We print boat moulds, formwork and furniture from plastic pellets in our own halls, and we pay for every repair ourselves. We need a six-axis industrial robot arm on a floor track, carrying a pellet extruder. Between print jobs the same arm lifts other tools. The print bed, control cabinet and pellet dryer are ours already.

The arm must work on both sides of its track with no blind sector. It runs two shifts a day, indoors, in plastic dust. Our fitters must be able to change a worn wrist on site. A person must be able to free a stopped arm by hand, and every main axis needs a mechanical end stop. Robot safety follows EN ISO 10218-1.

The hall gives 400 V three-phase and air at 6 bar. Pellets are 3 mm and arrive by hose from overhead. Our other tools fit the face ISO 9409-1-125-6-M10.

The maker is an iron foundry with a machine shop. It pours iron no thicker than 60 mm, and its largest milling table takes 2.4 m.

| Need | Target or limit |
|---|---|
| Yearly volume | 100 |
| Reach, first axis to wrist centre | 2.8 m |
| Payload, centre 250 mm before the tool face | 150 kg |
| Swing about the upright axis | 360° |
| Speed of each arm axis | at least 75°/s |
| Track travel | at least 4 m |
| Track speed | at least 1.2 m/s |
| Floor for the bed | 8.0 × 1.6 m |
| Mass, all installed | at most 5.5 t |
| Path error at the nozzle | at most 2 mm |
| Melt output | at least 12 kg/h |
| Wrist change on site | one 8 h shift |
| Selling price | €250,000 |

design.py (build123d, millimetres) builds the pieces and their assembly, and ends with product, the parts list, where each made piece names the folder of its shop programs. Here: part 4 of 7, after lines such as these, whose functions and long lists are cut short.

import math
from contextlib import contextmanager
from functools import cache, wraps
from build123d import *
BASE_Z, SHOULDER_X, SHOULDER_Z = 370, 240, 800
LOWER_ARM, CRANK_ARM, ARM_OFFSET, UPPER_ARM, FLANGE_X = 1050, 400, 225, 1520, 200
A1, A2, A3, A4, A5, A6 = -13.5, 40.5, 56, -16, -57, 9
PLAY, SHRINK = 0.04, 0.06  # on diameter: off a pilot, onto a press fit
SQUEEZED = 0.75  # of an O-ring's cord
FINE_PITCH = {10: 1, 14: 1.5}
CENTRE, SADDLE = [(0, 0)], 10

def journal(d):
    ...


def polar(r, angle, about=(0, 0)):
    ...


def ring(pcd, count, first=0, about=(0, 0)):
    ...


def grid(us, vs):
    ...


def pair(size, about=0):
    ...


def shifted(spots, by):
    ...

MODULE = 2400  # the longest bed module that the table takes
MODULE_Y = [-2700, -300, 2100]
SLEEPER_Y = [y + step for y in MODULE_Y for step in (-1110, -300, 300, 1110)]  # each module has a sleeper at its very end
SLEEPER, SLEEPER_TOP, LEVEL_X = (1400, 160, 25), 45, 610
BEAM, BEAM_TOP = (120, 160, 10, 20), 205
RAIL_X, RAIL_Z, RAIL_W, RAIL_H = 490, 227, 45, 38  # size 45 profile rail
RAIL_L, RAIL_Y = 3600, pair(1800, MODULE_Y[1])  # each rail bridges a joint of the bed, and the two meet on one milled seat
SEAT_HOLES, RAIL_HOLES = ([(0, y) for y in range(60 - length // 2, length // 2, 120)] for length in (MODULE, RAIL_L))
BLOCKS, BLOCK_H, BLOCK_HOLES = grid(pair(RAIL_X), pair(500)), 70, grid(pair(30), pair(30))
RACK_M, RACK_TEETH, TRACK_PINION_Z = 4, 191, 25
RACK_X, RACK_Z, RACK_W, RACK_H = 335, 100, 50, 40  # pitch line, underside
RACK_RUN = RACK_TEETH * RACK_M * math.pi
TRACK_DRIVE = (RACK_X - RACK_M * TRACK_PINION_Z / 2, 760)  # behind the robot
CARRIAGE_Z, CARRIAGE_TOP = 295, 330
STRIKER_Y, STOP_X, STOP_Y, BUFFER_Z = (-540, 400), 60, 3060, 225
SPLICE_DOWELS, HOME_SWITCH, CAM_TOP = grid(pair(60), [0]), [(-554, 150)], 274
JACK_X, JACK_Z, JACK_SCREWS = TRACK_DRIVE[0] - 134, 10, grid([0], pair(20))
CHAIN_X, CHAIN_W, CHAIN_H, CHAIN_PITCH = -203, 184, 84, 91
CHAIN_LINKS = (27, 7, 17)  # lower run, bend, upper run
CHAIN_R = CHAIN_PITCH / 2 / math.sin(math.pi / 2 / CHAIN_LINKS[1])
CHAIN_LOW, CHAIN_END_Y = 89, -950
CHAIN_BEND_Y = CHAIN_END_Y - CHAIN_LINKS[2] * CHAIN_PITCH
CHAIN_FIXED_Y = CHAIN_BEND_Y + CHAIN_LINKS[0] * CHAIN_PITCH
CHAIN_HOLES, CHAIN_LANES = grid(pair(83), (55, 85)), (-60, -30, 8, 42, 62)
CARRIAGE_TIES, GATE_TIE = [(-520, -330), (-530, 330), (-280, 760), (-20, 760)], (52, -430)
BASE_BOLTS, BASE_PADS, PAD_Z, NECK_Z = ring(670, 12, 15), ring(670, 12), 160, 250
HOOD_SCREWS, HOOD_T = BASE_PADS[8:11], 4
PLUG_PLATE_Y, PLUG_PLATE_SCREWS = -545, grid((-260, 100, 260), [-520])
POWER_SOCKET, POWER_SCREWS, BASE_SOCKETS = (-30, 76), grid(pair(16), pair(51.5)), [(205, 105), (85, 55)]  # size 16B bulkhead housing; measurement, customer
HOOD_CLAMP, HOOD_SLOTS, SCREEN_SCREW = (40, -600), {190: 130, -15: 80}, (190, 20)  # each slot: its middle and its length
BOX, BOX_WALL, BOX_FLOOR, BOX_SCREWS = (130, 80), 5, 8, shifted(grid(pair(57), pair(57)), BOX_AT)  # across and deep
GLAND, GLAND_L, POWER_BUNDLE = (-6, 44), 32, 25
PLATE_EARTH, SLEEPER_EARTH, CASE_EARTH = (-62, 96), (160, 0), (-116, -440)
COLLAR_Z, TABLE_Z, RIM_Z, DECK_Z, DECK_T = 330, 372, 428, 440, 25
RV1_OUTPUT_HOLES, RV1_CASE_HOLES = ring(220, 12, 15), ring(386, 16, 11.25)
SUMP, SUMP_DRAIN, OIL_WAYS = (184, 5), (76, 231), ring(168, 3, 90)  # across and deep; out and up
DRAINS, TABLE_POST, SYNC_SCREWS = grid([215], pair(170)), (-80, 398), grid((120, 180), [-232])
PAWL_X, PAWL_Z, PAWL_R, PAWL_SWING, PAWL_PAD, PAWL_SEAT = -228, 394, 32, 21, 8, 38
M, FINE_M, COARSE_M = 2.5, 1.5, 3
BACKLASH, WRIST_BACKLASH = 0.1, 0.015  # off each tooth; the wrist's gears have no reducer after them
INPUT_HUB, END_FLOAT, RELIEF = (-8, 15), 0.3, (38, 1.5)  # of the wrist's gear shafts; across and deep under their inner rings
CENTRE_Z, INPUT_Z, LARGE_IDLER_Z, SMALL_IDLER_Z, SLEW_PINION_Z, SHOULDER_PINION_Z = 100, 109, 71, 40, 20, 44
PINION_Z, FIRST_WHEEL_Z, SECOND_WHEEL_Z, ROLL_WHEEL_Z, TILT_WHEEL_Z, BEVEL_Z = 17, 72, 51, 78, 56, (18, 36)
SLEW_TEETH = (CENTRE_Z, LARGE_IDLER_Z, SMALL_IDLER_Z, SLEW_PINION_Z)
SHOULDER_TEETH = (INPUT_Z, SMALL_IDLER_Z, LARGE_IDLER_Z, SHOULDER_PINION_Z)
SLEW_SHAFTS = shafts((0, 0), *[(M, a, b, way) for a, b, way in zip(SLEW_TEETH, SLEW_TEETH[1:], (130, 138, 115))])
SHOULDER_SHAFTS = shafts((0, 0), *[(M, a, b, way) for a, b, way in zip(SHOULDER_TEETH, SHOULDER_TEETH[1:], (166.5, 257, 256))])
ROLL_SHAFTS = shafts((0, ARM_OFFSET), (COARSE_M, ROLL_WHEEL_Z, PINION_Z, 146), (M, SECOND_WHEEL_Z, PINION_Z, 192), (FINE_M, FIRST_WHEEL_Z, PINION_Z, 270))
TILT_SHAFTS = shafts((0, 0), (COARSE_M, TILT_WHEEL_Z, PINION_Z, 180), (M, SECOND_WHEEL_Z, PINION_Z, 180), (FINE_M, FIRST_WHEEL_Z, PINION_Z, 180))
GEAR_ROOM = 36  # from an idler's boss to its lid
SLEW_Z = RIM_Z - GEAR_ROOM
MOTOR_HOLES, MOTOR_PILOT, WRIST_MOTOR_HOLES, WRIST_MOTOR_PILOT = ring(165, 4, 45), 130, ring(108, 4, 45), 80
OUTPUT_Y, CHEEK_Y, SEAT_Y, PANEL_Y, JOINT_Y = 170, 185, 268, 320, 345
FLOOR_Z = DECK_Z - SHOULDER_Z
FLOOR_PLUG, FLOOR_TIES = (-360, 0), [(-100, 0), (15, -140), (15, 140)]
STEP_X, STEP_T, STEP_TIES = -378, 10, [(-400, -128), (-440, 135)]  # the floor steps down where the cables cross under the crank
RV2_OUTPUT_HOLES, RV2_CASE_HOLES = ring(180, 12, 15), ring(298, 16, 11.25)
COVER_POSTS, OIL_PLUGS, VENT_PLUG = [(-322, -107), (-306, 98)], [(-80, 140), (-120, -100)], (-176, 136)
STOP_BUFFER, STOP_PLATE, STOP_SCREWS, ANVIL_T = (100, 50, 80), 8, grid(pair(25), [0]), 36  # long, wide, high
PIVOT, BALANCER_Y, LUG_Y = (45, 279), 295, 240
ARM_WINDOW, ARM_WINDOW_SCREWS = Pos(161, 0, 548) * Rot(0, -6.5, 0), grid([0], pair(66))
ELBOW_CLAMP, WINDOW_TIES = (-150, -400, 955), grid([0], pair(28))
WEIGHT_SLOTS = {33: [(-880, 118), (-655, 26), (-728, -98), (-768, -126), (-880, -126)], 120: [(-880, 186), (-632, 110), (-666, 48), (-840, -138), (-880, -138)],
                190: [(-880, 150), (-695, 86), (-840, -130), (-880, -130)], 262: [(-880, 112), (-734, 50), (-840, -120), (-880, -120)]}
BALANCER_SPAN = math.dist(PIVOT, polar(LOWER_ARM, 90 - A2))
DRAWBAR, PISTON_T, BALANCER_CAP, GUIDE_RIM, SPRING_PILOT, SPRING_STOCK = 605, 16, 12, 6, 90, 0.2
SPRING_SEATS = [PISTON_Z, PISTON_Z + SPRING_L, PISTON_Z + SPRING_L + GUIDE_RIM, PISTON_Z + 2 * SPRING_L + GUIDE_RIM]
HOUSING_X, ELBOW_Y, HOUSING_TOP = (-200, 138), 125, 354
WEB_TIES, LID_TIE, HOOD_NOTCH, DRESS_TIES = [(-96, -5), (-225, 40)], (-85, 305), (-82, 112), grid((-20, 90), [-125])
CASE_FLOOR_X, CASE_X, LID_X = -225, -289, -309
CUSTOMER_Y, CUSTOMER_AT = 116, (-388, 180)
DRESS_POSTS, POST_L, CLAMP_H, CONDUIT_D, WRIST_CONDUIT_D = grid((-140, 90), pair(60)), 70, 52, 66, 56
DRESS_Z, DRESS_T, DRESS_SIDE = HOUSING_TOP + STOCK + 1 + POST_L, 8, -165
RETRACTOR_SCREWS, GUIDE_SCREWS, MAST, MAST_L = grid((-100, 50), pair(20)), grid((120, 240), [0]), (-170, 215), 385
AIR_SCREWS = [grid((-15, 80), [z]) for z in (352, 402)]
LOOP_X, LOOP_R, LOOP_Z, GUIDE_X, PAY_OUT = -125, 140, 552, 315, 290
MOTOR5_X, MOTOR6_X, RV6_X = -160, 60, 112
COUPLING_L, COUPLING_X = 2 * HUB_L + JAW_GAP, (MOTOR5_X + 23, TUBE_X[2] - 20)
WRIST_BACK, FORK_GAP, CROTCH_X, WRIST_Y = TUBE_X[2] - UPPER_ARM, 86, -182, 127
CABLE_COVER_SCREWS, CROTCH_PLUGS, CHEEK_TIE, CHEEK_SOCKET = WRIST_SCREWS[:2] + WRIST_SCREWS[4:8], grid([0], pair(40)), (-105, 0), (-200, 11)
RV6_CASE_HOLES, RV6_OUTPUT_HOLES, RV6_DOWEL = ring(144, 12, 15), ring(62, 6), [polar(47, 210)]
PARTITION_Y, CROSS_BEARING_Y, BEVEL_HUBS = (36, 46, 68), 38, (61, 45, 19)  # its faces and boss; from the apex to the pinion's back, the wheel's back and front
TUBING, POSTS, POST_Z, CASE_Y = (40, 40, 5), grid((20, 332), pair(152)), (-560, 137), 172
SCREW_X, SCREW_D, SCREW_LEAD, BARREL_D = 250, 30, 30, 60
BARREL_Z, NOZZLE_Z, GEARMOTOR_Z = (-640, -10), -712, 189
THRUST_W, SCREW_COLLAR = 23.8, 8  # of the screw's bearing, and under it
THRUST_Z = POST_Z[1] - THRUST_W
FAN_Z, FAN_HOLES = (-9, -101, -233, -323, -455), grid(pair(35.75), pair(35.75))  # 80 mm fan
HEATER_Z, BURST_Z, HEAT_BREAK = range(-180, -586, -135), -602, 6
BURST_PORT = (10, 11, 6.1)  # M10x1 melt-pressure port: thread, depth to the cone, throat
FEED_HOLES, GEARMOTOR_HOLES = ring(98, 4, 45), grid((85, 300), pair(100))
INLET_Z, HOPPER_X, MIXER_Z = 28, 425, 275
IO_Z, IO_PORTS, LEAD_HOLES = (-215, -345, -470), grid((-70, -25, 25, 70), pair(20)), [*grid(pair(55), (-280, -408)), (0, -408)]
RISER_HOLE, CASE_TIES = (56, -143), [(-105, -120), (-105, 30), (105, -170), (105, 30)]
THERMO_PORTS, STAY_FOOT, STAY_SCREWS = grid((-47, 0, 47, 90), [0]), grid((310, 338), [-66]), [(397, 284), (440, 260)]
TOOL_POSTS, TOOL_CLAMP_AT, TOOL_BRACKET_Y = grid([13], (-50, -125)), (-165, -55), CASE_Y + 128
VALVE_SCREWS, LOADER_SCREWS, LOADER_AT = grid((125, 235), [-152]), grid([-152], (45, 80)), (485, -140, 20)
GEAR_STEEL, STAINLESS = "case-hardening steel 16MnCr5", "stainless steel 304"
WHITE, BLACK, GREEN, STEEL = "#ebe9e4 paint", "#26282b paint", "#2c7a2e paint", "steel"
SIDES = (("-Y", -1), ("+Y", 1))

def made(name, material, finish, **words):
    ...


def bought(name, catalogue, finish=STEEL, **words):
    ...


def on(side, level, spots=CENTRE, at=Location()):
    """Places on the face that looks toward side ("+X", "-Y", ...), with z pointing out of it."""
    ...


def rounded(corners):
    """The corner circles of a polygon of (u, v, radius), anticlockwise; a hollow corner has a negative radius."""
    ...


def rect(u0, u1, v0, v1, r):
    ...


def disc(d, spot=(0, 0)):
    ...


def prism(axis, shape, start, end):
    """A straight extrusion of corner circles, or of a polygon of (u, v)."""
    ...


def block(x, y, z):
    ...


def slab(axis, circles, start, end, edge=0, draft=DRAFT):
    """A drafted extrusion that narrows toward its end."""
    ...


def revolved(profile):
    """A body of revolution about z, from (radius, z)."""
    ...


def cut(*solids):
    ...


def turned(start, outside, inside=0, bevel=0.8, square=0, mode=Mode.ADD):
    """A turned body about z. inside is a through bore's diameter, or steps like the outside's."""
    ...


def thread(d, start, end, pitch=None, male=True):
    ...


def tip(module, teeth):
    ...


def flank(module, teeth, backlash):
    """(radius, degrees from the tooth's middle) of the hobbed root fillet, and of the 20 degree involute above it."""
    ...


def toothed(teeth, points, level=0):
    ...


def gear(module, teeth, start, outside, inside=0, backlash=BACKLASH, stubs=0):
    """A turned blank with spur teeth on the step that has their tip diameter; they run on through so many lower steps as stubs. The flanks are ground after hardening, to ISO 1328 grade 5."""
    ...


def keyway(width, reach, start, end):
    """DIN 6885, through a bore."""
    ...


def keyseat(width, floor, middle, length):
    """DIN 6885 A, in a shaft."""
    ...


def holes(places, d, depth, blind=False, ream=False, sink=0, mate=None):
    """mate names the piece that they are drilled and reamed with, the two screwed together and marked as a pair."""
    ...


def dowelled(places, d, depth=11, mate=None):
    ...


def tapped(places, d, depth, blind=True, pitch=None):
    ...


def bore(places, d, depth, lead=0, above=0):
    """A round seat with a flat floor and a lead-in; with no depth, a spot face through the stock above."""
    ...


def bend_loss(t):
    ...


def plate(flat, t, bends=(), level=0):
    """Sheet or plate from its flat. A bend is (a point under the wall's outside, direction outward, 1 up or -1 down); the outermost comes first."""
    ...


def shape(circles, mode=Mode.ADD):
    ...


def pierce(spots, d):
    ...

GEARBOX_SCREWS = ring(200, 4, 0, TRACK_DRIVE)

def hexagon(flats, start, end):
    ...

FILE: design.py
@cache
def seal(d, outside, width):
    @bought(f"Seal {d}x{outside}", f"radial shaft seal DIN 3760 {d}x{outside}x{width}", "black rubber", material="rubber NBR")
    def make_seal():
        with BuildPart() as part:
            add(revolved([(d / 2 + 1, 0), (outside / 2, 0), (outside / 2, width), (outside / 2 - 2.5, width), (outside / 2 - 2.5, 3), (d / 2 + 3, 3), (d / 2 + 3, width - 2), (d / 2, width - 2), (d / 2, width - 5)]))
        return part.part
    return make_seal


@bought("Stop pad", "polyurethane damping strip 25 x 8, 90 Shore A, cut to 64", "black rubber", material="rubber")
def make_stop_pad():
    with BuildPart() as part:
        add(block((PAWL_R, PAWL_R + PAWL_PAD), pair(32), pair(12.5)))
    return part.part


@cache
def o_ring(d, cord):
    @bought(f"O-ring {d}x{cord}", f"ORING {d}x{cord}", "black rubber", material="rubber NBR")
    def make_o_ring():
        with BuildPart() as part:
            Torus((d + cord) / 2, cord / 2)
        return part.part
    return make_o_ring


@cache
def buffer(d, length, stud, finish):
    @bought(f"Buffer {d}x{length}", f"polyurethane buffer {d}x{length} with M{stud} stud", finish, material="rubber")
    def make_buffer():
        with BuildPart() as part:
            turned(-16, [(stud, 0), (d, 0.6 * length), (d, 0.85 * d, length)])
            thread(stud, -16, 0)
        return part.part
    return make_buffer


def block_buffer(name, hardness):
    @bought(name, f"polyurethane block buffer 100x50x80, {hardness}, with bonded steel plate", "black rubber", material="rubber", grams=700)
    def make_block_buffer():
        length, width, height = STOP_BUFFER
        with BuildPart() as part:
            add(prism("Z", rect(*pair(length / 2), *pair(width / 2), 4), 0, height))
            bore(on("+Z", height, STOP_SCREWS), 14, height - STOP_PLATE)
            holes(on("+Z", STOP_PLATE, STOP_SCREWS), 9, STOP_PLATE)
        return part.part
    return make_block_buffer


make_stop_buffer, make_hard_stop_buffer = block_buffer("Stop buffer", "95 Shore A"), block_buffer("Hard stop buffer", "50 Shore D")


@cache
def socket(size, shank):
    @bought(f"Socket M{size}", f"panel socket M{size} with M{shank}x1.5 shank", "nickel", grams=3 * size)
    def make_socket():
        with BuildPart() as part:
            turned(-8, [(shank, 0), (size + 5, 4), (size, 18)], [(0, 16), (size - 4, 18)], bevel=0.4)
            thread(shank, -8, 0, 1.5)
        return part.part
    return make_socket


def clamp(name, d, height, width, finish, wall=11, stud=10, latch=False):
    @bought(name, f"split clamp for {d} mm with M{stud} stud", finish, material="PA6")
    def make_clamp():
        with BuildPart() as part:
            add([prism("Y", disc(d + 2 * wall, (0, height)), *pair(width / 2)), block(pair(d / 4 + 2), pair(width / 2), (0, height)), prism("Z", disc(stud), -1.4 * stud, 0),
                 prism("Y", rect(*pair(d / 2 + 2 * wall), *pair(wall, height), 2), *pair(width / 2 - 1))])
            if latch:
                add(prism("Y", rect(*pair(d / 2 + 2 * wall + 1), *pair(27, height), 6), *pair(width / 7)))
                cut(*[prism("X", disc(7, spot), *pair(5, x)) for x in pair(d / 2 + 2 * wall) for spot in grid([0], (*pair(16, height), height))])
            cut(prism("Y", disc(d, (0, height)), *pair(width)))
            cut(*[prism("Z", disc(0.8 * wall, (x, y)), height + wall / 2, height + d) for x, y in grid(pair(d / 2 + 1.45 * wall), pair(width / 4))])  # the sunk screws that join its halves
            thread(stud, -1.4 * stud, 0)
        return part.part
    return make_clamp


make_white_clamp = clamp("White conduit clamp", CONDUIT_D, CLAMP_H, 40, "white plastic")
make_black_clamp = clamp("Black conduit clamp", CONDUIT_D, CLAMP_H, 50, "black plastic", latch=True)
make_tool_clamp = clamp("Tool conduit clamp", WRIST_CONDUIT_D, CLAMP_H, 50, "black plastic")
make_conduit_clip = clamp("Conduit clip", CONDUIT_D, CLAMP_H, 18, "black plastic", wall=3)
make_hose_ring = clamp("Hose ring", 104, 72, 36, "black plastic", wall=14, latch=True)


@cache
def earth_stud(d):
    @bought(f"Earth stud M{d}", f"earth stud M{d} with toothed collar and locknut", "brass")
    def make_earth_stud():
        with BuildPart() as part:
            turned(-1.25 * d, [(d, 0), (2.2 * d, d / 2), (d, d / 2 + 1.5), (1.7 * d, 1.5 * d + 1.5)], bevel=0.2)
            thread(d, -1.25 * d, 0)
        return part.part
    return make_earth_stud


@bought("Home switch", "inductive proximity switch M12x1, 24 V PNP, 4 mm range, with locknut", "nickel", grams=35)
def make_home_switch():
    face = CAM_TOP + 2 - CARRIAGE_TOP
    with BuildPart() as part:
        turned(face, [(12, 16)], bevel=0.4)
        thread(12, face, 0, 1)
        add(hexagon(17, 0, 4))
    return part.part


@bought("Tie mount", "cable tie saddle with M6 stud", "black plastic", material="PA6")
def make_tie_mount():
    with BuildPart() as part:
        add([block(pair(6), pair(11), (0, SADDLE)), prism("Z", disc(6), -6, 0)])
        cut(block(pair(7), pair(6), (2, SADDLE - 3)))
        thread(6, -6, 0)
    return part.part


def grommet(name, outside, d):
    @bought(name, f"split strain-relief grommet {outside} x {d} x 14", "black rubber", material="rubber")
    def make_grommet():
        with BuildPart() as part:
            turned(-7, [(outside, 7)], d)
        return part.part
    return make_grommet


make_split_grommet, make_heater_grommet = grommet("Split grommet", 38, 8), grommet("Heater grommet", 34, 15)


@bought("Power socket", "heavy-duty bulkhead housing size 16B with insert EE 32+PE, 16 A 500 V, and earth rail", "#8d9094 paint", grams=270)
def make_power_socket():
    with BuildPart() as part:
        add([prism("Z", rect(*pair(21.5), *pair(56.5), 4), 0, 4), prism("Z", rect(*pair(21.5), *pair(46.5), 4), 0, 28), prism("Z", rect(*pair(17), *pair(41), 2), -8, 0)])
        holes(on("+Z", 4, POWER_SCREWS), 4.5, 4)
    return part.part


POWER_GLAND = "EMC cable gland M40x1.5 with seven-hole insert, IP68"


@bought("Cable gland", POWER_GLAND, "nickel", grams=160)
def make_cable_gland():
    with BuildPart() as part:
        turned(-BOX_FLOOR - 6, [(40, 0), (50, 7), (44, 14), (50, 26), (50, 42, GLAND_L)], 34)
        thread(40, -BOX_FLOOR - 6, 0, 1.5)
        add([hexagon(50, *span) - prism("Z", disc(48), *span) for span in ((0, 7), (14, 26))])
    return part.part


@bought("Gland insert", POWER_GLAND, "black rubber", material="rubber NBR")
def make_gland_insert():
    with BuildPart() as part:
        turned(8, [(34, GLAND_L - 8)], POWER_BUNDLE)
    return part.part


@bought("Socket foot", "angle flange with M6 stud for an M17 receptacle", "nickel", grams=20)
def make_socket_foot():
    with BuildPart() as part:
        add([block(pair(10), pair(11), (0, 5)), prism("X", rect(-11, 11, 0, 27, 3), -1.5, 1.5), prism("Z", disc(6), -6, 0)])
        thread(6, -6, 0)
    return part.part


@bought("Gland nut", "gland locknut M40x1.5", "nickel", grams=25)
def make_gland_nut():
    with BuildPart() as part:
        add(hexagon(46, 0, 5))
        Hole(20)
        thread(40, 0, 5, 1.5, male=False)
    return part.part


# ================================================================ bought units
def servo(name, catalogue, side, corner, length, cap, pilot, bolts, bolt_d, shaft, grams, sockets, step=0):
    """A servo motor with brake and resolver: the housing stands on z = 0, the shaft points down. shaft is (diameter, shoulder, end, key width)."""
    d, shoulder, end, key_w = shaft
    rotor = [(d + 6, 0.16 * length), (0.5 * side, 0.6 * length), (d, 0.66 * length), (0.6 * side, 0.7 * length), (d, 0.82 * length), (0.3 * side, 0.9 * length)]  # magnets, brake disc, resolver

    def body(less, bevel):
        half = side / 2 - less
        return rounded([(*polar(math.hypot(half, half - bevel), 90 * k + way * math.degrees(math.atan2(half - bevel, half))), 6) for k in range(4) for way in (-1, 1)])

    @bought(f"{name} stator", catalogue, WHITE, grams=0.75 * grams)
    def make_stator():
        with BuildPart() as part:
            add([prism("Z", rect(*pair(side / 2), *pair(side / 2), 6), 0, 1.6 * bolt_d) & prism("Z", disc(corner), 0, 30), prism("Z", disc(pilot - PLAY), -3.5, 0)])
            bevel = side - 2 * bolts[0][0] + 1.3 * bolt_d
            add([prism("Z", body(3, bevel - 3), 0, 0.8 * length), prism("Z", body(0, bevel), 0.64 * length, length - cap), slab("Z", body(side / 16, bevel - side / 8 + 1), length - cap, length, edge=3)])
            add([prism("Z", disc(side / 14, spot), length - 1, length + 2) for spot in ring(0.8 * side, 4, 28)])
            if step:  # the sockets stand on a ledge of the end cap
                cut(block((-side, -3), pair(side), (length - step, length + 3)))
            add([place * prism("Z", disc(size), -6, 8) for place, size in sockets])
            turned(-5, [(size + 0.1, z + (0.05 if k % 2 else -0.05)) for k, (size, z) in enumerate(rotor)], mode=Mode.SUBTRACT)
            holes(on("+Z", 1.6 * bolt_d, bolts), 1.1 * bolt_d, 1.6 * bolt_d)
            tapped(on("-Y", -side / 2, [(0, length - cap - 5.5)]) + on("-X", 3 - side / 2, [(0, 0.25 * length)]), 6, 7)
        return part.part

    @bought(f"{name} rotor", catalogue, grams=0.25 * grams)
    def make_rotor():
        with BuildPart() as part:
            if key_w:
                turned(-end, [(d, -shoulder), *rotor])
                add(prism("X", [(0, 3 + key_w / 2 - end, key_w / 2), (0, -shoulder - 2 - key_w / 2, key_w / 2)], 0, d / 2 + 2.5))
            else:
                turned(-shoulder, rotor, [(16, 32 - shoulder), (0, rotor[-1][1])])
        return part.part
    return make_stator, make_rotor


MAIN_SOCKETS, ROLL_SOCKETS = on("+X", 77, grid(pair(20), [120])), on("+Z", 275, grid(pair(22), [-30]))
SOCKET_LEDGE = 15
TILT_SOCKETS, WRIST_SOCKETS = (on("+Z", length - SOCKET_LEDGE, grid(pair(12), [18]), Rot(0, 0, 90)) for length in (240, 170))
MAIN_MOTOR = servo("Main motor", "AC servo motor 400 V 5 kW 16 Nm 3000 rpm with 24 V brake and resolver", 160, 205, 215, 26, MOTOR_PILOT, MOTOR_HOLES, 10, (24, 20, 56, 8), 24000, [(p, 23) for p in MAIN_SOCKETS])
ROLL_MOTOR = servo("Roll motor", "AC servo motor 400 V 2.5 kW 16 Nm 1500 rpm with 24 V brake and resolver", 142, 190, 275, 33, MOTOR_PILOT, MOTOR_HOLES, 10, (22, 28, 28, 0), 20000, [(p, 17) for p in ROLL_SOCKETS])
TILT_MOTOR = servo("Tilt motor", "AC servo motor 400 V 2 kW 9.5 Nm 2000 rpm with 24 V brake and resolver", 96, 123, 240, 20, WRIST_MOTOR_PILOT, WRIST_MOTOR_HOLES, 6, (20, 18, 48, 6), 11000, list(zip(TILT_SOCKETS, (17, 12))), SOCKET_LEDGE)
WRIST_MOTOR = servo("Wrist motor", "AC servo motor 400 V 1.5 kW 4.8 Nm 3000 rpm with 24 V brake and resolver", 96, 123, 170, 20, WRIST_MOTOR_PILOT, WRIST_MOTOR_HOLES, 6, (20, 18, 48, 6), 7500, list(zip(WRIST_SOCKETS, (17, 12))), SOCKET_LEDGE)
RV1, RV2, RV6 = "hollow cycloidal reducer 35.61:1, 3100 Nm", "cycloidal reducer 81:1, 4900 Nm", "cycloidal reducer 93:1, 410 Nm"
TRACK_GEARBOX, CHAIN = "planetary gearbox 10:1 with long output", "energy chain 56 x 150, pitch 91, R200"
GEARMOTOR = "parallel-shaft geared motor 400 V 3 kW 120 rpm with forced fan"

@bought("Slew reducer case", RV1, WHITE, grams=36000)
def make_slew_reducer_case():
    with BuildPart() as part:
        turned(NECK_Z + 7, [(346, 290), (420, COLLAR_Z), (350 - PLAY, 355)], [(280.1, 299.9), (310.1, 320.1), (280.1, 355)])
        holes(on("+Z", COLLAR_Z, RV1_CASE_HOLES), 13.5, 40)
    return part.part


@bought("Slew reducer output", RV1, grams=36000)
def make_slew_reducer_output():
    with BuildPart() as part:
        turned(NECK_Z, [(280 - PLAY, 300), (310, 320), (280, 355)], [(122, 270), (148.1, 290), (138.1, 355)])
        tapped(on("-Z", NECK_Z, RV1_OUTPUT_HOLES), 16, 30)
        holes(on("+Z", 355, OIL_WAYS), 14, 355 - NECK_Z)  # the oil's way down past the three crankshafts
    return part.part


@bought("Slew reducer centre gear", RV1, grams=10000)
def make_slew_reducer_centre_gear():
    with BuildPart() as part:
        gear(M, CENTRE_Z, 270.1 - SLEW_Z, [(148, 289.9 - SLEW_Z), (138, 6), (tip(M, CENTRE_Z), 30)], 116)
    return part.part


@bought("Shoulder reducer case", RV2, WHITE, grams=22000)
def make_shoulder_reducer_case():
    with BuildPart() as part:
        turned(6, [(270 - PLAY, SEAT_Y - OUTPUT_Y), (325, 122), (270, 130)], [(230.1, 54.9), (250.1, 85.1), (230.1, 130)])
        holes(on("+Z", 122, RV2_CASE_HOLES), 13.5, 24)
    return part.part


@bought("Shoulder reducer output", RV2, grams=33500)
def make_shoulder_reducer_output():
    with BuildPart() as part:
        turned(-5, [(125 - PLAY, 0), (230, 55), (250, 85), (230, 130)], [(106, 0), (0, 40), (50.1, 60), (40.1, 130)])
        bore(on("+Z", 130, RV2_OUTPUT_HOLES), 26, 20)
        holes(on("+Z", 110, RV2_OUTPUT_HOLES), 17.5, 110)
    return part.part


@bought("Shoulder reducer input", RV2, grams=1500)
def make_shoulder_reducer_input():
    with BuildPart() as part:
        turned(OUTPUT_Y + 40.1 + GEAR_ROOM - JOINT_Y, [(50, OUTPUT_Y + 59.9 + GEAR_ROOM - JOINT_Y), (40, INPUT_HUB[0]), (32, INPUT_HUB[1] - 0.5)])
        add(prism("X", [(0, INPUT_HUB[0] + 5.5, 5), (0, INPUT_HUB[1] - 6.5, 5)], 10, 19))
        tapped(on("+Z", INPUT_HUB[1] - 0.5), 10, 22)
    return part.part


@bought("Wrist reducer case", RV6, "blackened steel", grams=2600)
def make_wrist_reducer_case():
    with BuildPart() as part:
        turned(-12, [(128 - PLAY, 0), (159, 20), (128, 48)], [(112.1, 9.9), (120.1, 26.1), (112.1, 48)])
        holes(on("+Z", 20, RV6_CASE_HOLES), 9, 20)
    return part.part


@bought("Wrist reducer output", RV6, grams=3400)
def make_wrist_reducer_output():
    with BuildPart() as part:
        turned(-8, [(112, 10), (120, 26), (112 - PLAY, 54)], [(32.1, 30), (0, 54)])
        tapped(on("+Z", 54, RV6_OUTPUT_HOLES), 10, 18)
        dowelled(on("+Z", 54, RV6_DOWEL), 10, 10)
    return part.part


@bought("Wrist reducer input", RV6, grams=300)
def make_wrist_reducer_input():
    with BuildPart() as part:
        turned(-34, [(32, 29.9)], [(20, -2), (0, 29.9)])
        keyway(6, 12.8, -34, -2)
    return part.part


@bought("Track gearbox case", TRACK_GEARBOX, BLACK, grams=21000)
def make_track_gearbox_case():
    with BuildPart() as part:
        add(prism("Z", rect(-80, 80, -80, 80, 14), 98, 120))
        cut(prism("Z", disc(134), 90, 130))
        turned(-168, [(110, -60), (130 - PLAY, 0), (228, 15), (140, 120)], [(55.1, -10.1), (100.1, 54.1), (44.1, 116), (MOTOR_PILOT, 120)])
        holes(on("+Z", 15, shifted(GEARBOX_SCREWS, [-v for v in TRACK_DRIVE])), 14, 15)
        tapped(on("+Z", 120, MOTOR_HOLES), 10, 22, blind=False)
    return part.part


@bought("Track gearbox output", TRACK_GEARBOX, grams=8000)
def make_track_gearbox_output():
    with BuildPart() as part:
        turned(-231.5, [(40, -176), (55, -10), (100, 54)])
        add(prism("X", [(0, -222, 6), (0, -186, 6)], 12, 23))
        tapped(on("-Z", -231.5), 10, 22)
    return part.part


@bought("Track gearbox input", TRACK_GEARBOX, grams=500)
def make_track_gearbox_input():
    with BuildPart() as part:
        turned(54.2, [(44, 100)], [(0, 62), (24, 100)])
        keyway(8, 15.3, 62, 100)
    return part.part


def bevel_gear(teeth, mate, hub, back, front, keyed):
    """Straight teeth that run to the apex at the origin. A bore without a key is a press fit."""
    cone, reach = math.atan2(teeth, mate), M * math.hypot(teeth, mate) / 2

    def spot(along, above):
        return along * math.sin(cone) + above * math.cos(cone), along * math.cos(cone) - above * math.sin(cone)
    virtual = teeth / math.cos(cone)
    rays = [(spot(reach, r - M * virtual / 2), angle / math.cos(cone)) for r, angle in flank(M, virtual, 2 * WRIST_BACKLASH)]
    toe, heel, r = spot(36, -3.2), spot(reach, -5), 10 if keyed else 10 - PLAY / 2
    with BuildPart() as part:
        add(Solid.make_loft([toothed(teeth, [(r * z / axial, angle) for (r, axial), angle in rays], z) for z in (10, back + 1)], True))
        add(revolved([(r, front or toe[1]), (toe[0], front or toe[1]), spot(36, 4), spot(reach, 4), heel, (hub / 2, heel[1]), (hub / 2, back), (r, back)]), mode=Mode.INTERSECT)
        if keyed:
            keyway(6, 12.8, 0, back)
    return part.part


@bought("Bevel pinion", "ground bevel pinion module 2.5, 18 teeth")
def make_bevel_pinion():
    return bevel_gear(*BEVEL_Z, 32, BEVEL_HUBS[0], None, keyed=False)


@bought("Bevel wheel", "ground bevel wheel module 2.5, 36 teeth, keyed bore 20")
def make_bevel_wheel():
    return bevel_gear(*BEVEL_Z[::-1], 44, *BEVEL_HUBS[1:], keyed=True)


@bought("Rail", "profile rail size 45, 3600 long, drilled to order at 120")
def make_rail():
    with BuildPart() as part:
        add(prism("Y", rail_section(0), *pair(RAIL_L / 2)))
        bore(on("+Z", RAIL_H, RAIL_HOLES), 20, 17)
        holes(on("-Z", 0, RAIL_HOLES), 14, 22)
    return part.part


def rail_section(play):
    side = [(RAIL_W / 2 + play, -play), (RAIL_W / 2 + play, 12), (16 + play, 18), (16 + play, 24), (RAIL_W / 2 + play, 30), (RAIL_W / 2 + play, 35), (19.5 + play, RAIL_H + play)]
    return side + [(-x, z) for x, z in side[::-1]]


@bought("Ball block", "linear ball block size 45", "blackened steel", grams=3200)
def make_ball_block():
    with BuildPart() as part:
        add([block(pair(43), pair(62), (10, BLOCK_H)), block(pair(41), pair(82), (11, BLOCK_H - 4)), prism("Y", disc(9, (0, 54)), -94, 0)])
        cut(prism("Y", rail_section(0.05), -100, 100))
        tapped(on("+Z", BLOCK_H, BLOCK_HOLES), 10, 17)
    return part.part


@cache
def chain_link():
    """Two side plates and two cross bars, from the pivot at the origin along y."""
    half, high = CHAIN_W / 2, CHAIN_H / 2
    side = [(-4, -20), (10, -high), (CHAIN_PITCH - 10, -high), (CHAIN_PITCH + 4, -20), (CHAIN_PITCH + 4, 20), (CHAIN_PITCH - 10, high), (10, high), (-4, 20)]
    bars = [block(pair(half - 10), pair(13, CHAIN_PITCH / 2), sorted((way * (high - 12), way * (high - 2)))) for way in (-1, 1)]
    return prism("X", side, -half, 17 - half).fuse(prism("X", side, half - 17, half), *bars)


def chain_end(y, low, high):
    """Two lugs, and the comb that the cables are tied to."""
    add([*[block(pair(CHAIN_W / 2 - 5), pair(4, y + bar), (low + 6, low + 12)) for bar in (10, 40)], *[block(pair(3, x), (y + 10, y + 40), (low + 6, low + 12)) for x in CHAIN_LANES],
         *[block(pair(8.5, x), (y, y + 100), (low, high)) for x in pair(CHAIN_W / 2 - 8.5)]])


@bought("Energy chain lower run", CHAIN, "#34363a plastic", material="PA6-GF30", grams=9000)
def make_chain_lower_run():
    with BuildPart() as part:
        add([Pos(0, CHAIN_BEND_Y + k * CHAIN_PITCH, CHAIN_LOW) * chain_link() for k in range(CHAIN_LINKS[0])])
        chain_end(CHAIN_FIXED_Y, CHAIN_LOW - CHAIN_H / 2, CHAIN_LOW + 6)
        holes(on("+Z", CHAIN_LOW + 6, shifted(CHAIN_HOLES, (0, CHAIN_FIXED_Y))), 6.6, 48)
    return part.part


@bought("Energy chain upper run", CHAIN, "#34363a plastic", material="PA6-GF30", grams=8000)
def make_chain_upper_run():
    _, bend, upper = CHAIN_LINKS
    with BuildPart() as part:
        add([*[Pos(0, CHAIN_BEND_Y + k * CHAIN_PITCH, CHAIN_LOW + 2 * CHAIN_R) * chain_link() for k in range(upper)],
             *[Pos(0, CHAIN_BEND_Y, CHAIN_LOW + CHAIN_R) * Rot(180 * (k + 1) / bend, 0, 0) * Pos(0, 0, CHAIN_R) * Rot(-90 / bend, 0, 0) * chain_link() for k in range(bend)]])
        cut(block(pair(CHAIN_W), (CHAIN_BEND_Y - 4.2, 0), (0, CHAIN_LOW + CHAIN_H)), block(pair(CHAIN_W), pair(400, CHAIN_BEND_Y), (0, CHAIN_LOW - CHAIN_H / 2 + 1)))
        chain_end(CHAIN_END_Y, CHAIN_LOW + 2 * CHAIN_R - CHAIN_H / 2, BASE_Z + PAD_Z + HOOD_T)
        tapped(on("+Z", BASE_Z + PAD_Z + HOOD_T, shifted(CHAIN_HOLES, (0, CHAIN_END_Y))), 6, 14)
    return part.part


@bought("Retractor rail", "slotted profile 40 x 80", "aluminium", grams=3200)
def make_retractor_rail():
    z = DRESS_Z + DRESS_T
    with BuildPart() as part:
        add(prism("X", rect(-40, 40, z, z + 40, 4), -300, 460))
        cut(*[block((-300, 460), pair(5, y), pair(4, z + 20)) for y in pair(40)])
        tapped(on("-Z", z, RETRACTOR_SCREWS) + on("+Z", z + 40, GUIDE_SCREWS), 8, 16)
    return part.part


RETRACTOR = "pneumatic slide for conduit retraction, 6 bar, with hood and guide ring"


@bought("Retractor guide", RETRACTOR, "#1e2024 plastic", grams=3600)
def make_retractor_guide():
    """The hood round the conduit's bend, the slide's cylinder, and the ring that the conduit runs out by."""
    z, hub = DRESS_Z + DRESS_T + 40, (LOOP_X, 0)
    with BuildPart() as part:
        add(prism("Z", disc(2 * LOOP_R + 92, hub), z + 20, LOOP_Z + 56))
        cut(block((-400, 0), (20, 300), (z + 28, LOOP_Z + 51)))  # the far side is open
        cut(prism("Z", disc(2 * LOOP_R + 82, hub), z + 28, LOOP_Z + 51), block((LOOP_X + 40, 200), pair(300), (z, 700)), block((LOOP_X - 40, 0), pair(31), (z, z + 30)))
        add([block((-290, GUIDE_X), pair(30), (z, z + 21)), block(pair(18, GUIDE_X), pair(LOOP_R + 30), (z, z + 40)), *[block(pair(20, x), pair(LOOP_R + 30), (z, z + 21)) for x in (-250, -110)]])
        add(prism("X", disc(100, (LOOP_R, LOOP_Z)), *pair(17, GUIDE_X)))
        add(block(pair(8, LOOP_X + PAY_OUT + 48), pair(30), (z, z + 32)))
        add(slab("Z", rect(*pair(22, LOOP_X), *pair(20, -LOOP_R), 6), LOOP_Z + 55, LOOP_Z + 92, edge=4, draft=8))
        add([block(pair(22, x), pair(6, y), (z - 14, z + 24)) for x, y in grid((-250, -110), pair(LOOP_R + 32))])
        cut(*[prism("X", disc(d, (y, LOOP_Z)), *pair(30, GUIDE_X)) for y, d in zip(pair(LOOP_R), (100, WRIST_CONDUIT_D + 22))])
        holes(on("-Z", z, [*GUIDE_SCREWS, (GUIDE_X, -LOOP_R)]), 9, 28)
    return part.part


@bought("Retractor clamp", "split conduit clamp 56", "#1e2024 plastic", grams=200)
def make_retractor_clamp():
    with BuildPart() as part:
        add(prism("X", disc(100, (-LOOP_R, LOOP_Z)), *pair(17, GUIDE_X)))
        cut(prism("X", disc(WRIST_CONDUIT_D, (-LOOP_R, LOOP_Z)), *pair(30, GUIDE_X)))
        tapped(on("-Z", LOOP_Z - 50, [(GUIDE_X, -LOOP_R)]), 8, 14)
    return part.part


@bought("Retractor wheel", RETRACTOR, "#1e2024 plastic", grams=900)
def make_retractor_wheel():
    """Air draws it back into the hood; the wrist pulls it forward, and gets twice as much conduit."""
    z, groove = DRESS_Z + DRESS_T + 61, LOOP_R - WRIST_CONDUIT_D / 2 - 2
    with BuildPart() as part:
        add(Pos(LOOP_X, 0, LOOP_Z) * revolved([(0, -38), (groove + 18, -38), (groove + 18, -32), (groove, -14), (groove, 14), (groove + 18, 32), (groove + 18, 38), (0, 38)]))
        add([block(pair(40, LOOP_X), pair(10, y), (z, LOOP_Z)) for y in pair(20)])
    return part.part


@bought("Air reservoir", "air reservoir 0.4 l for the retraction unit", "#c4542b paint", grams=900)
def make_air_reservoir():
    with BuildPart() as part:
        add([prism("X", rect(DRESS_SIDE - 60, DRESS_SIDE, 320, 380, 6), -36, 100), on("+X", 0, [(DRESS_SIDE - 30, 350)])[0] * revolved([(0, -80), (7, -80), (7, -62), (25, -48), (25, 112), (7, 126), (7, 144), (0, 144)])])
        tapped(on("+Y", DRESS_SIDE, AIR_SCREWS[0]), 6, 12)
    return part.part


@bought("Air regulator", "pressure regulator with bracket", "black plastic", grams=480)
def make_air_regulator():
    with BuildPart() as part:
        add([prism("Y", rect(-40, 105, 384, 450, 4), DRESS_SIDE, DRESS_SIDE - 40), prism("Z", disc(38, (30, DRESS_SIDE - 20)), 450, 472)])
        add([prism("Y", disc(11, spot), DRESS_SIDE - 39, DRESS_SIDE - 43) for spot in grid((-15, 72), [394])])
        tapped(on("+Y", DRESS_SIDE, AIR_SCREWS[1]), 6, 12)
    return part.part


@bought("Regulator knob", "pressure regulator with bracket", "#1f6fb5 plastic", grams=20)
def make_regulator_knob():
    with BuildPart() as part:
        add(prism("Y", ring(42, 8, 0, (30, 420)), DRESS_SIDE - 40, DRESS_SIDE - 70))
    return part.part


@bought("Extruder gearmotor", GEARMOTOR, GREEN, grams=36000)
def make_extruder_gearmotor():
    motor, z, boxes = (145, 0), GEARMOTOR_Z, ((332, 432), (552, 638))
    with BuildPart() as part:
        add([prism("Z", rect(62, 325, -118, 118, 14), z, z + 14), slab("Z", [(SCREW_X, 0, 82), (*motor, 84)], z, z + 100, edge=12), prism("Z", disc(150, motor), z + 90, 340),
             prism("Z", disc(184, motor), 308, 322), slab("Z", disc(228, motor), 500, 642, edge=10), slab("Z", disc(190, motor), 640, 664, draft=50)])
        add(prism("Z", [polar(r, 12 * k + step, motor) for k in range(30) for r, step in ((96, -3), (112, -1.5), (112, 1.5), (96, 3))], 335, 501))
        add([slab("Y", rect(100, 212, low, high, 12), -80, -150, edge=6) for low, high in boxes])
        add([slab("Y", rect(98, 214, low - 2, high + 2, 14), -122, -130) for low, high in boxes])  # the lids' rims
        add(Pos(*motor) * Rot(0, 0, 216) * prism("X", rect(-22, 22, 384, 454, 3), 90, 114))  # rating plate
        add([Pos(*motor) * Rot(0, 0, angle) * prism("X", disc(9, (0, 514)), 110, 117) for angle in (45, 135, 225, 315)])
        cut(*[prism("Z", disc(d, motor), 660, 670) - prism("Z", disc(d - 14, motor), 660, 670) for d in (50, 80, 110)])
        cut(Pos(SCREW_X, 0, z) * revolved([(0, 0), (22.55, 0), (22.55, 29.9), (60, 29.9), (60, 60.1), (22.55, 60.1), (22.55, 92), (0, 92)]))
        holes(on("+Z", z + 14, GEARMOTOR_HOLES), 9, 14)
    return part.part


@bought("Extruder gearmotor output", GEARMOTOR, grams=3000)
def make_extruder_gearmotor_output():
    with BuildPart() as part:
        turned(1, [(45, 30), (119, 60), (45, 91)], 25)
        keyway(8, 15.8, 1, 91)
    return part.part


@bought("Extruder screw", "nitrided three-zone extruder screw 30 mm, 22 D, 2.2:1, keyed shank", grams=3400)
def make_extruder_screw():
    start, turns, tip = BARREL_Z[0] + 48, 22, SCREW_D / 2 - 0.1
    flight = Face(Wire([Edge.make_three_point_arc(*[(*polar(tip, angle), 0) for angle in (-20, 0, 20)]),
                        *Wire.make_polygon([(*polar(r, angle), 0) for r, angle in ((tip, 20), (8, 20), (8, -20), (tip, -20))], close=False).edges()]))
    with BuildPart() as part:
        turned(start - 20, [(4, 26, start - 2), (26, -420), (26, 20, -200), (20, 72), (SCREW_D - 0.2, THRUST_Z - SCREW_COLLAR), (38, THRUST_Z), (journal(30), 150), (25, GEARMOTOR_Z + 85)])
        keyseat(8, 8.5, GEARMOTOR_Z + 45, 56)
        turn = Solid.extrude_linear_with_rotation(flight, (0, 0, 0), (0, 0, SCREW_LEAD), 360)
        add([Pos(0, 0, start + k * SCREW_LEAD) * Rot(0, 0, 90) * turn for k in range(turns)], clean=False)
    return part.part


@bought("Heater band", "ceramic heater band 60x110 230 V 900 W with type K thermocouple, thermal cut-out, sensor hole and strain-relieved leads", "stainless steel", grams=900)
def make_heater_band():
    with BuildPart() as part:
        turned(-55, [(84, 55)], BARREL_D)
        add([block((-68, -38), pair(18), pair(22)), block(pair(12), (38, 56), pair(25))])
        cut(block(pair(2), (0, 60), pair(60)), prism("Y", disc(16, (0, BURST_Z - HEATER_Z[-1])), -50, 0))
        holes(on("+X", 12, [(49, 0)]), 6.6, 11)
        tapped(on("+X", -2, [(49, 0)]), 6, 10, blind=False)
    return part.part


@bought("Rupture disc", "extruder rupture disc M10x1 with 90 degree sealing cone, 170 bar", "stainless steel", grams=22)
def make_rupture_disc():
    """It is tightened onto its cone, with the disc flush in the bore. It bursts at 12 kN of thrust, under the thrust bearing's static rating, and vents inside the nozzle guard."""
    d, seat, _ = BURST_PORT
    with BuildPart() as part:
        turned(0.1 - (BARREL_D - SCREW_D) / 2, [(6, -seat - 1.5), (6, 8.5, -seat - 0.25), (8.5, -8), (d, 4), (8.5, 16)], [(0, -14), (4, 16)], bevel=0.2)
        thread(d, -8, 4, FINE_PITCH[d])
        add(hexagon(14, 16, 24))
        cut(prism("Z", disc(4), 0, 24))
    return part.part


@bought("Fan", "axial fan 80x80x25 24 V 2 W", "black plastic", grams=90)
def make_fan():
    with BuildPart() as part:
        add(prism("Z", rect(-40, 40, -40, 40, 3), 0, 25))
        cut(prism("Z", disc(76), 0, 25))
        add([prism("Z", disc(30), 2, 24), *[Rot(0, 0, 72 * k) * Pos(26, 0, 13) * Rot(35, 0, 0) * block(pair(13), pair(14), pair(0.8)) for k in range(5)]])
        tapped(on("-Z", 0, FAN_HOLES), 4, 10)
    return part.part


def io_module(name, catalogue, ports):
    """One housing for all kinds; each has only its own sockets."""
    @bought(name, f"fieldbus module IP65, {catalogue}", "#3a3d42 plastic", grams=700)
    def make_module():
        with BuildPart() as part:
            add(slab("X", rect(-100, 100, -44, 44, 8), 20, -22, edge=3))
            add([prism("X", disc(14 if k < len(IO_PORTS) else 9, (IO_PORTS + THERMO_PORTS)[k]), -20, -32) for k in ports])
            tapped(on("+X", 20, grid(pair(70), [0])), 5, 12)
        return part.part
    return make_module


IO_MODULES = (io_module("Control module", "24 V bus coupler with a stepper output 1.5 A, a valve port and a sensor input", (0, 1, 3, 4, 5, 6)),
              io_module("Power module", "3 x 400 V inlet, four solid-state outputs 230 V 5 A", (0, 1, 2, 3, 4, 6, 7)),
              io_module("Sensor module", "24 V, four type K thermocouple inputs, five outputs 0.5 A and a bus outlet", (0, 1, 2, 4, 5, 6, 7, 8, 9, 10, 11)))


@bought("Valve terminal", "pneumatic valve terminal, 8 valves 24 V", "#c9c9c6 plastic", grams=1100)
def make_valve_terminal():
    z = POST_Z[1] + 12
    with BuildPart() as part:
        add([block((100, 258), (-172, -126), (z, z + 42)), *[block(pair(7.5, x), (-168, -128), (z, z + 90)) for x in range(123, 236, 16)]])
        add(prism("Y", rect(100, 236, z, z + 118, 3), -128, -125))  # its back plate
        cut(*[prism("Y", disc(d, spot), -173, -166) for d, rows in ((7, (z + 20, z + 33)), (4, (z + 68, z + 80))) for spot in grid(range(123, 236, 16), rows)])
        tapped(on("-Z", z, VALVE_SCREWS), 5, 10)
    return part.part


DOSER, DOSER_SCREW = Pos(HOPPER_X + 70, 0, MIXER_Z + 5) * Rot(0, 42, 0), [(HOPPER_X - 25, MIXER_Z - 13)]
DOSING, SPIGOT, SPIGOT_Y = "pellet receiver with screen and level switch, and masterbatch dosing unit with stepper motor", (HOPPER_X, MIXER_Z + 32), 66
LEVEL_SWITCH = (HOPPER_X + 32, MIXER_Z + 10)


@bought("Dosing unit", DOSING, "aluminium", grams=1800)
def make_dosing_unit():
    with BuildPart() as part:
        add([prism("Z", rect(HOPPER_X - 42, HOPPER_X + 85, -40, 40, 12), MIXER_Z - 25, MIXER_Z + 75), DOSER * revolved([(0, 0), (30, 0), (30, 62), (42, 62), (42, 85), (0, 85)])])
        add(prism("Y", disc(40, SPIGOT), *pair(SPIGOT_Y)))  # pellets come in on the far side, and their air is drawn off on the near side
        add(prism("Y", disc(12, LEVEL_SWITCH), 0, 56))
        cut(Pos(HOPPER_X, 0, MIXER_Z) * revolved([(0, -26), (19, -26), (19, 8), (17, 8), (34, 14), (34, 66), (25, 72), (25, 76), (0, 76)]), prism("Y", disc(32, SPIGOT), 0, SPIGOT_Y), prism("Y", disc(32, SPIGOT), -36, -SPIGOT_Y))
        cut(*[block(pair(0.9, HOPPER_X + 2.6 * k), (-37, 0), pair(10, SPIGOT[1])) for k in range(-4, 5)])  # the screen stops the 3 mm pellets, and they drop into the pipe
        cut(block((HOPPER_X - 45, HOPPER_X), pair(1), (MIXER_Z - 26, MIXER_Z)), block((HOPPER_X - 45, HOPPER_X), pair(45), pair(1, MIXER_Z)))
        holes(on("+Y", 40, DOSER_SCREW), 6.6, 39)
        tapped(on("+Y", -1, DOSER_SCREW), 6, 22)
        tapped(on("-Y", -40, STAY_SCREWS), 6, 12)
    return part.part


@bought("Dosing motor", DOSING, "#24262b paint", grams=1300)
def make_dosing_motor():
    with BuildPart() as part:
        add([prism("Z", rect(-32, 32, -32, 32, 8), 85, 172), block((-44, -30), pair(16), (135, 168))])
    return part.part


@bought("Hopper", DOSING, "#1c2430 plastic", grams=450)
def make_hopper():
    """The dosing unit's own, with its latched lid."""
    with BuildPart() as part:
        add(revolved([(22, 0), (36, 0), (58, 45), (65, 90), (66, 155), (0, 155), (0, 152), (63, 152), (62, 90), (55, 46)]))
        add(Rot(0, 0, -62) * prism("X", rect(-14, 14, 78, 146, 4), 62, 74))
    return part.part


LOADER_FOOT = grid([-42], pair(16))


LOADER = "venturi pellet loader with filter sock and hose clamp"


@bought("Pellet loader", LOADER, "aluminium", grams=1100)
def make_pellet_loader():
    with BuildPart() as part:
        turned(-190, [(60, 54, -100), (54, 60, -22), (64, -8), (48, 45), (64, 168), (40, 195)])
    return part.part


@bought("Loader clamp", LOADER, "black plastic", grams=300)
def make_loader_clamp():
    with BuildPart() as part:
        add([prism("Z", rect(-52, 115, -36, 36, 16), 0, 32), prism("Z", disc(40, (80, 0)), 30, 62)])
        cut(prism("Z", disc(48), 0, 32))
        tapped(on("-Z", 0, LOADER_FOOT), 6, 12)
    return part.part


@made("Loader bracket", STAINLESS, "stainless steel")
def make_loader_bracket():
    wall, t, (x, y, z) = 352, 6, LOADER_AT
    with BuildPart() as part:
        with BuildSketch(mode=Mode.PRIVATE) as flat:
            shape(rect(wall - 72, x - 33, -170, y + 28, 4))
            pierce(shifted(LOADER_FOOT, (x, y)), 6.6)
            pierce([(wall + bend_loss(t) - (high - z + t), across) for across, high in LOADER_SCREWS], 5.5)
        plate(flat, t, [((wall, 0), 180, 1)], z - t)
    return part.part


WORLD = Location()
BASE = Pos(0, 0, BASE_Z)
FRAME = BASE * Rot(0, 0, A1)
SHOULDER = FRAME * Pos(SHOULDER_X, 0, SHOULDER_Z)
LOWER = SHOULDER * Rot(0, A2, 0)
CRANK = SHOULDER * Rot(0, A3, 0)
ROD = CRANK * Pos(-CRANK_ARM, 0, 0) * Rot(0, A2 - A3, 0)
UPPER = LOWER * Pos(0, 0, LOWER_ARM) * Rot(0, A3 - A2, 0)
TUBE = UPPER * Pos(0, 0, ARM_OFFSET) * Rot(A4, 0, 0)
WRIST = TUBE * Pos(UPPER_ARM, 0, 0)
TILT = WRIST * Rot(0, A5, 0)
FLANGE = TILT * Rot(A6, 0, 0)
TOOL = FLANGE * Pos(FLANGE_X, 0, 0)
BARREL = TOOL * Pos(SCREW_X, 0, 0)
GEARBOX, JACK = Pos(*TRACK_DRIVE, CARRIAGE_TOP), Pos(JACK_X, TRACK_DRIVE[1], CARRIAGE_TOP)
ELBOW = polar(LOWER_ARM, 90 - A2)
BALANCERS = [SHOULDER * Pos(ELBOW[0], way * BALANCER_Y, ELBOW[1]) * Rot(0, math.degrees(math.atan2(PIVOT[0] - ELBOW[0], PIVOT[1] - ELBOW[1])), 0) for _, way in SIDES]
UP, DOWN = (0, 0, 1), (0, 0, -1)


def at(place, x=0, y=0, z=0):
    return [round(v, 3) for v in (place * Pos(x, y, z)).position]


def toward(place, x=0, y=0, z=0):
    return [round(v, 7) for v in ((place * Pos(x, y, z)).position - place.position).normalized()]


def both(level, spots=CENTRE, frame=SHOULDER):
    """The same places on the near and the far side."""
    return [place for side, way in SIDES for place in on(side, way * level, spots, frame)]


def moved(places, *by):
    return [place * move for place in places for move in by]


def sunk(places, cord):
    """Where O-rings lie under the flanges at places."""
    return moved(places, Pos(0, 0, -SQUEEZED * cord / 2))


def astride(places, length=20):
    """Where dowels stand whose middles are at places."""
    return moved(places, Pos(0, 0, -length / 2))


def meshed(side, level, centres, teeth, frame, turn=0):
    """The places of a row of gears, each turned so that its teeth enter the gaps of the one before."""
    places, turns = on(side, level, centres, frame), [turn]
    for before, place, driver, driven in zip(places, places[1:], teeth, teeth[1:]):
        step = (before.inverse() * place).position
        line = math.degrees(math.atan2(step.Y, step.X))
        turns.append(line + 180 + (180 + (line - turns[-1]) * driver) / driven)
    return [place * Rot(0, 0, turn) for place, turn in zip(places, turns)]


def three_stages(side, level, centres, last_wheel, frame, turn=0):
    """Output wheel, second shaft, second wheel, first shaft, first wheel and input pinion."""
    wheel, shaft = meshed(side, level, centres[:2], (last_wheel, PINION_Z), frame, turn)
    spline = (on(side, level, centres[1:2], frame)[0].inverse() * shaft).orientation.Z
    return [wheel, shaft, *meshed(side, level, centres[1:3], (SECOND_WHEEL_Z, PINION_Z), frame, spline), *meshed(side, level, centres[2:], (FIRST_WHEEL_Z, PINION_Z), frame)]


SLEW = meshed("+Z", SLEW_Z, SLEW_SHAFTS, SLEW_TEETH, FRAME)
INPUTS, SMALL_IDLERS, LARGE_IDLERS, PINIONS = map(list, zip(*[meshed(side, way * (JOINT_Y - GEAR_ROOM), SHOULDER_SHAFTS, SHOULDER_TEETH, SHOULDER) for side, way in SIDES]))
ROLL_GEARS = three_stages("-X", CASE_FLOOR_X, ROLL_SHAFTS, ROLL_WHEEL_Z, UPPER, -A4)
TILT_GEARS = three_stages("-Y", -WRIST_Y, TILT_SHAFTS, TILT_WHEEL_Z, WRIST, -A5)
_, SECOND_SHAFTS, SECOND_WHEELS, FIRST_SHAFTS, FIRST_WHEELS, _ = map(list, zip(ROLL_GEARS, TILT_GEARS))
CROSS, APEX = TILT_GEARS[5], TILT_GEARS[5] * Pos(0, 0, -WRIST_Y)
CROSS_TURN = (on("-Y", 0, at=WRIST)[0].inverse() * CROSS).orientation.Z
BEVEL_PINION = on("-X", TILT_SHAFTS[3][0], at=WRIST)[0] * Rot(0, 0, (180 - CROSS_TURN * BEVEL_Z[1]) / BEVEL_Z[0])
END_HUBS = on("+X", COUPLING_X[0], at=TUBE) + on("-X", COUPLING_X[1], at=TUBE)
SHAFT_HUBS = moved(END_HUBS, Pos(0, 0, COUPLING_L) * Rot(180, 0, 60))
TRACK_SHAFT = GEARBOX * Rot(0, 0, 360 / TRACK_PINION_Z * (0.5 + (MODULE_Y[1] - TRACK_DRIVE[1]) / (math.pi * RACK_M)))
MOTOR1 = on("+Z", DECK_Z + DECK_T, SLEW_SHAFTS[3:], FRAME)[0] * Rot(0, 0, -90)
MOTORS23 = both(JOINT_Y + DECK_T, SHOULDER_SHAFTS[3:])
MOTOR4 = on("+X", HOUSING_X[0], ROLL_SHAFTS[3:], UPPER)[0]
MOTOR5, MOTOR6, MOTOR7 = on("-X", MOTOR5_X, at=TUBE)[0], on("-X", MOTOR6_X, at=TILT)[0], GEARBOX * Pos(0, 0, 120) * Rot(0, 0, 180)
TUBE_AXIS, WRIST_AXIS, REDUCER6 = on("+X", 0, at=TUBE)[0], on("+X", 0, at=WRIST)[0], on("+X", RV6_X, at=TILT)[0]
ROD_EYES = [CRANK * Pos(-CRANK_ARM, 0, 0) * on("-Y", 0)[0], UPPER * Pos(-CRANK_ARM, 0, 0) * on("-Y", 0)[0]]
PISTON_PACKS, CAP_PACKS = (moved(BALANCERS, Pos(0, 0, seat - SPRING_STOCK)) for seat in SPRING_SEATS[::2])
BALANCER_EYES = moved(BALANCERS, Rot(90, 0, 0) * Pos(0, 0, -11.5)) + moved(BALANCERS, Pos(0, 0, BALANCER_SPAN) * Rot(-90, 0, 0) * Pos(0, 0, -11.5))
SPLICES = [place for side, way in (("-X", -1), ("+X", 1)) for place in on(side, way * (RAIL_X + BEAM[0] / 2), [(y + MODULE / 2, BEAM_TOP - BEAM[1] / 2) for y in MODULE_Y[:2]])]
RAILS = [Pos(way * RAIL_X, y, 0) * Rot(0, 0, 90 - 90 * way) for way in (-1, 1) for y in MODULE_Y]
RACKS = [Pos(RACK_X, MODULE_Y[1] + k * RACK_RUN, RACK_Z) for k in (-1, 0, 1)]
LEDGES, TRAYS = [Pos(RACK_X, y, RACK_Z) for y in MODULE_Y], [Pos(CHAIN_X, y, SLEEPER_TOP) for y in MODULE_Y[:2]]
BED_ENDS = [place for (side, way), y in zip(SIDES, MODULE_Y[::2]) for place in on(side, y + way * MODULE / 2, grid(pair(RAIL_X), [BEAM_TOP - BEAM[1] / 2]))]
FEET = grid(pair(LEVEL_X), SLEEPER_Y)
STOPS = [Pos(STOP_X, way * STOP_Y, 0) * Rot(0, 0, 90 - 90 * way) for way in (-1, 1)]
SLABS = [[on("-Y", way * (y - 1.5), at=CRANK)[0] for way in (-1, 1)] for y in WEIGHT_SLOTS]
PAWL = on("-X", PAWL_X, [(0, PAWL_Z)], FRAME)[0] * Rot(0, 0, 180)
PAWL_PADS = [PAWL * Rot(0, 0, way * PAWL_SWING) * Pos(0, -52, 13.5) * Rot(0, 0, 90 - 90 * way) for way in (-1, 1)]
PLUG_PLATE = on("-Y", PLUG_PLATE_Y + HOOD_T, at=BASE)[0]
BOX_GLAND = on("-Z", -BOX[1], [GLAND], PLUG_PLATE)[0]
BED_STUD = on("+Z", SLEEPER_TOP, shifted([SLEEPER_EARTH], (0, SLEEPER_Y[6])))[0]
PLATE_STUD, CASE_STUD = on("-Z", 0, [PLATE_EARTH], PLUG_PLATE)[0], on("-X", 20, [CASE_EARTH], TOOL)[0] * Rot(0, 0, 180)
CUSTOMER = on("-Y", -CUSTOMER_Y, [CUSTOMER_AT], UPPER)[0]
WINDOW = on("+X", 0, at=LOWER * ARM_WINDOW)[0]
FRAME_POSTS = on("-Y", -320, [TABLE_POST], FRAME) + on("-Y", -JOINT_Y - 12, COVER_POSTS, SHOULDER)
FRAME_CLAMPS = [place * Pos(0, 0, POST_L) * Rot(0, 0, turn) for place, turn in zip(FRAME_POSTS, (-72, 90, -98))]
END_CLAMPS = [on("+Z", PAD_Z + HOOD_T, [HOOD_CLAMP], BASE)[0] * Rot(0, 0, 38), on("-X", ELBOW_CLAMP[0], [ELBOW_CLAMP[1:]], LOWER)[0]]
HOSE_RING, TOOL_CLAMP = UPPER * Pos(*MAST, DRESS_Z + DRESS_T + MAST_L) * Rot(0, 0, -90), on("+Y", TOOL_BRACKET_Y, [TOOL_CLAMP_AT], TOOL)[0] * Rot(0, 0, 166)


def swivelled(places, *turns):
    return [place * Rot(0, 0, turn) for place, turn in zip(places, turns)]


# tie mounts; the cables run along their y
CARRIAGE_MOUNTS = swivelled(on("+Z", CARRIAGE_TOP, CARRIAGE_TIES) + on("+Z", BASE_Z, [GATE_TIE]), 0, 0, -90, -90, 45)

FLOOR_MOUNTS = swivelled(on("+Z", FLOOR_Z + DECK_T, FLOOR_TIES, SHOULDER) + on("+Z", FLOOR_Z + STEP_T, STEP_TIES, SHOULDER), -90, 165, 15, 5, 15)
WINDOW_MOUNTS = moved(on("-Z", 0, WINDOW_TIES, WINDOW), Rot(0, 0, 180))
ELBOW_MOUNTS = swivelled(on("-Y", -78, WEB_TIES, UPPER) + on("-X", LID_X, [LID_TIE], UPPER), 0, 90, 215)
ROLL_MOUNT, CHEEK_MOUNT = moved(on("-Y", -48, [(0, 214.5)], MOTOR5) + on("+Y", WRIST_Y, [CHEEK_TIE], WRIST), Rot(0, 0, -90))
MOTOR_MOUNT = on("-X", -68, [(0, 68.75)], MOTOR4)[0] * Rot(0, 0, -75)
DRESS_MOUNTS, CASE_MOUNTS = swivelled(on("+Z", DRESS_Z + DRESS_T, DRESS_TIES, UPPER), -90, -90), on("+X", 32, CASE_TIES, TOOL)


# ================================================================ copies, bodies and the order of assembly
COPIES, STEPS, JOINS = [], {None: []}, []


def spread(value, count):
    """One value for all copies, or a list whose items each stand for an equal share of them."""
    return [value[k * len(value) // count] for k in range(count)] if isinstance(value, list) else [value] * count
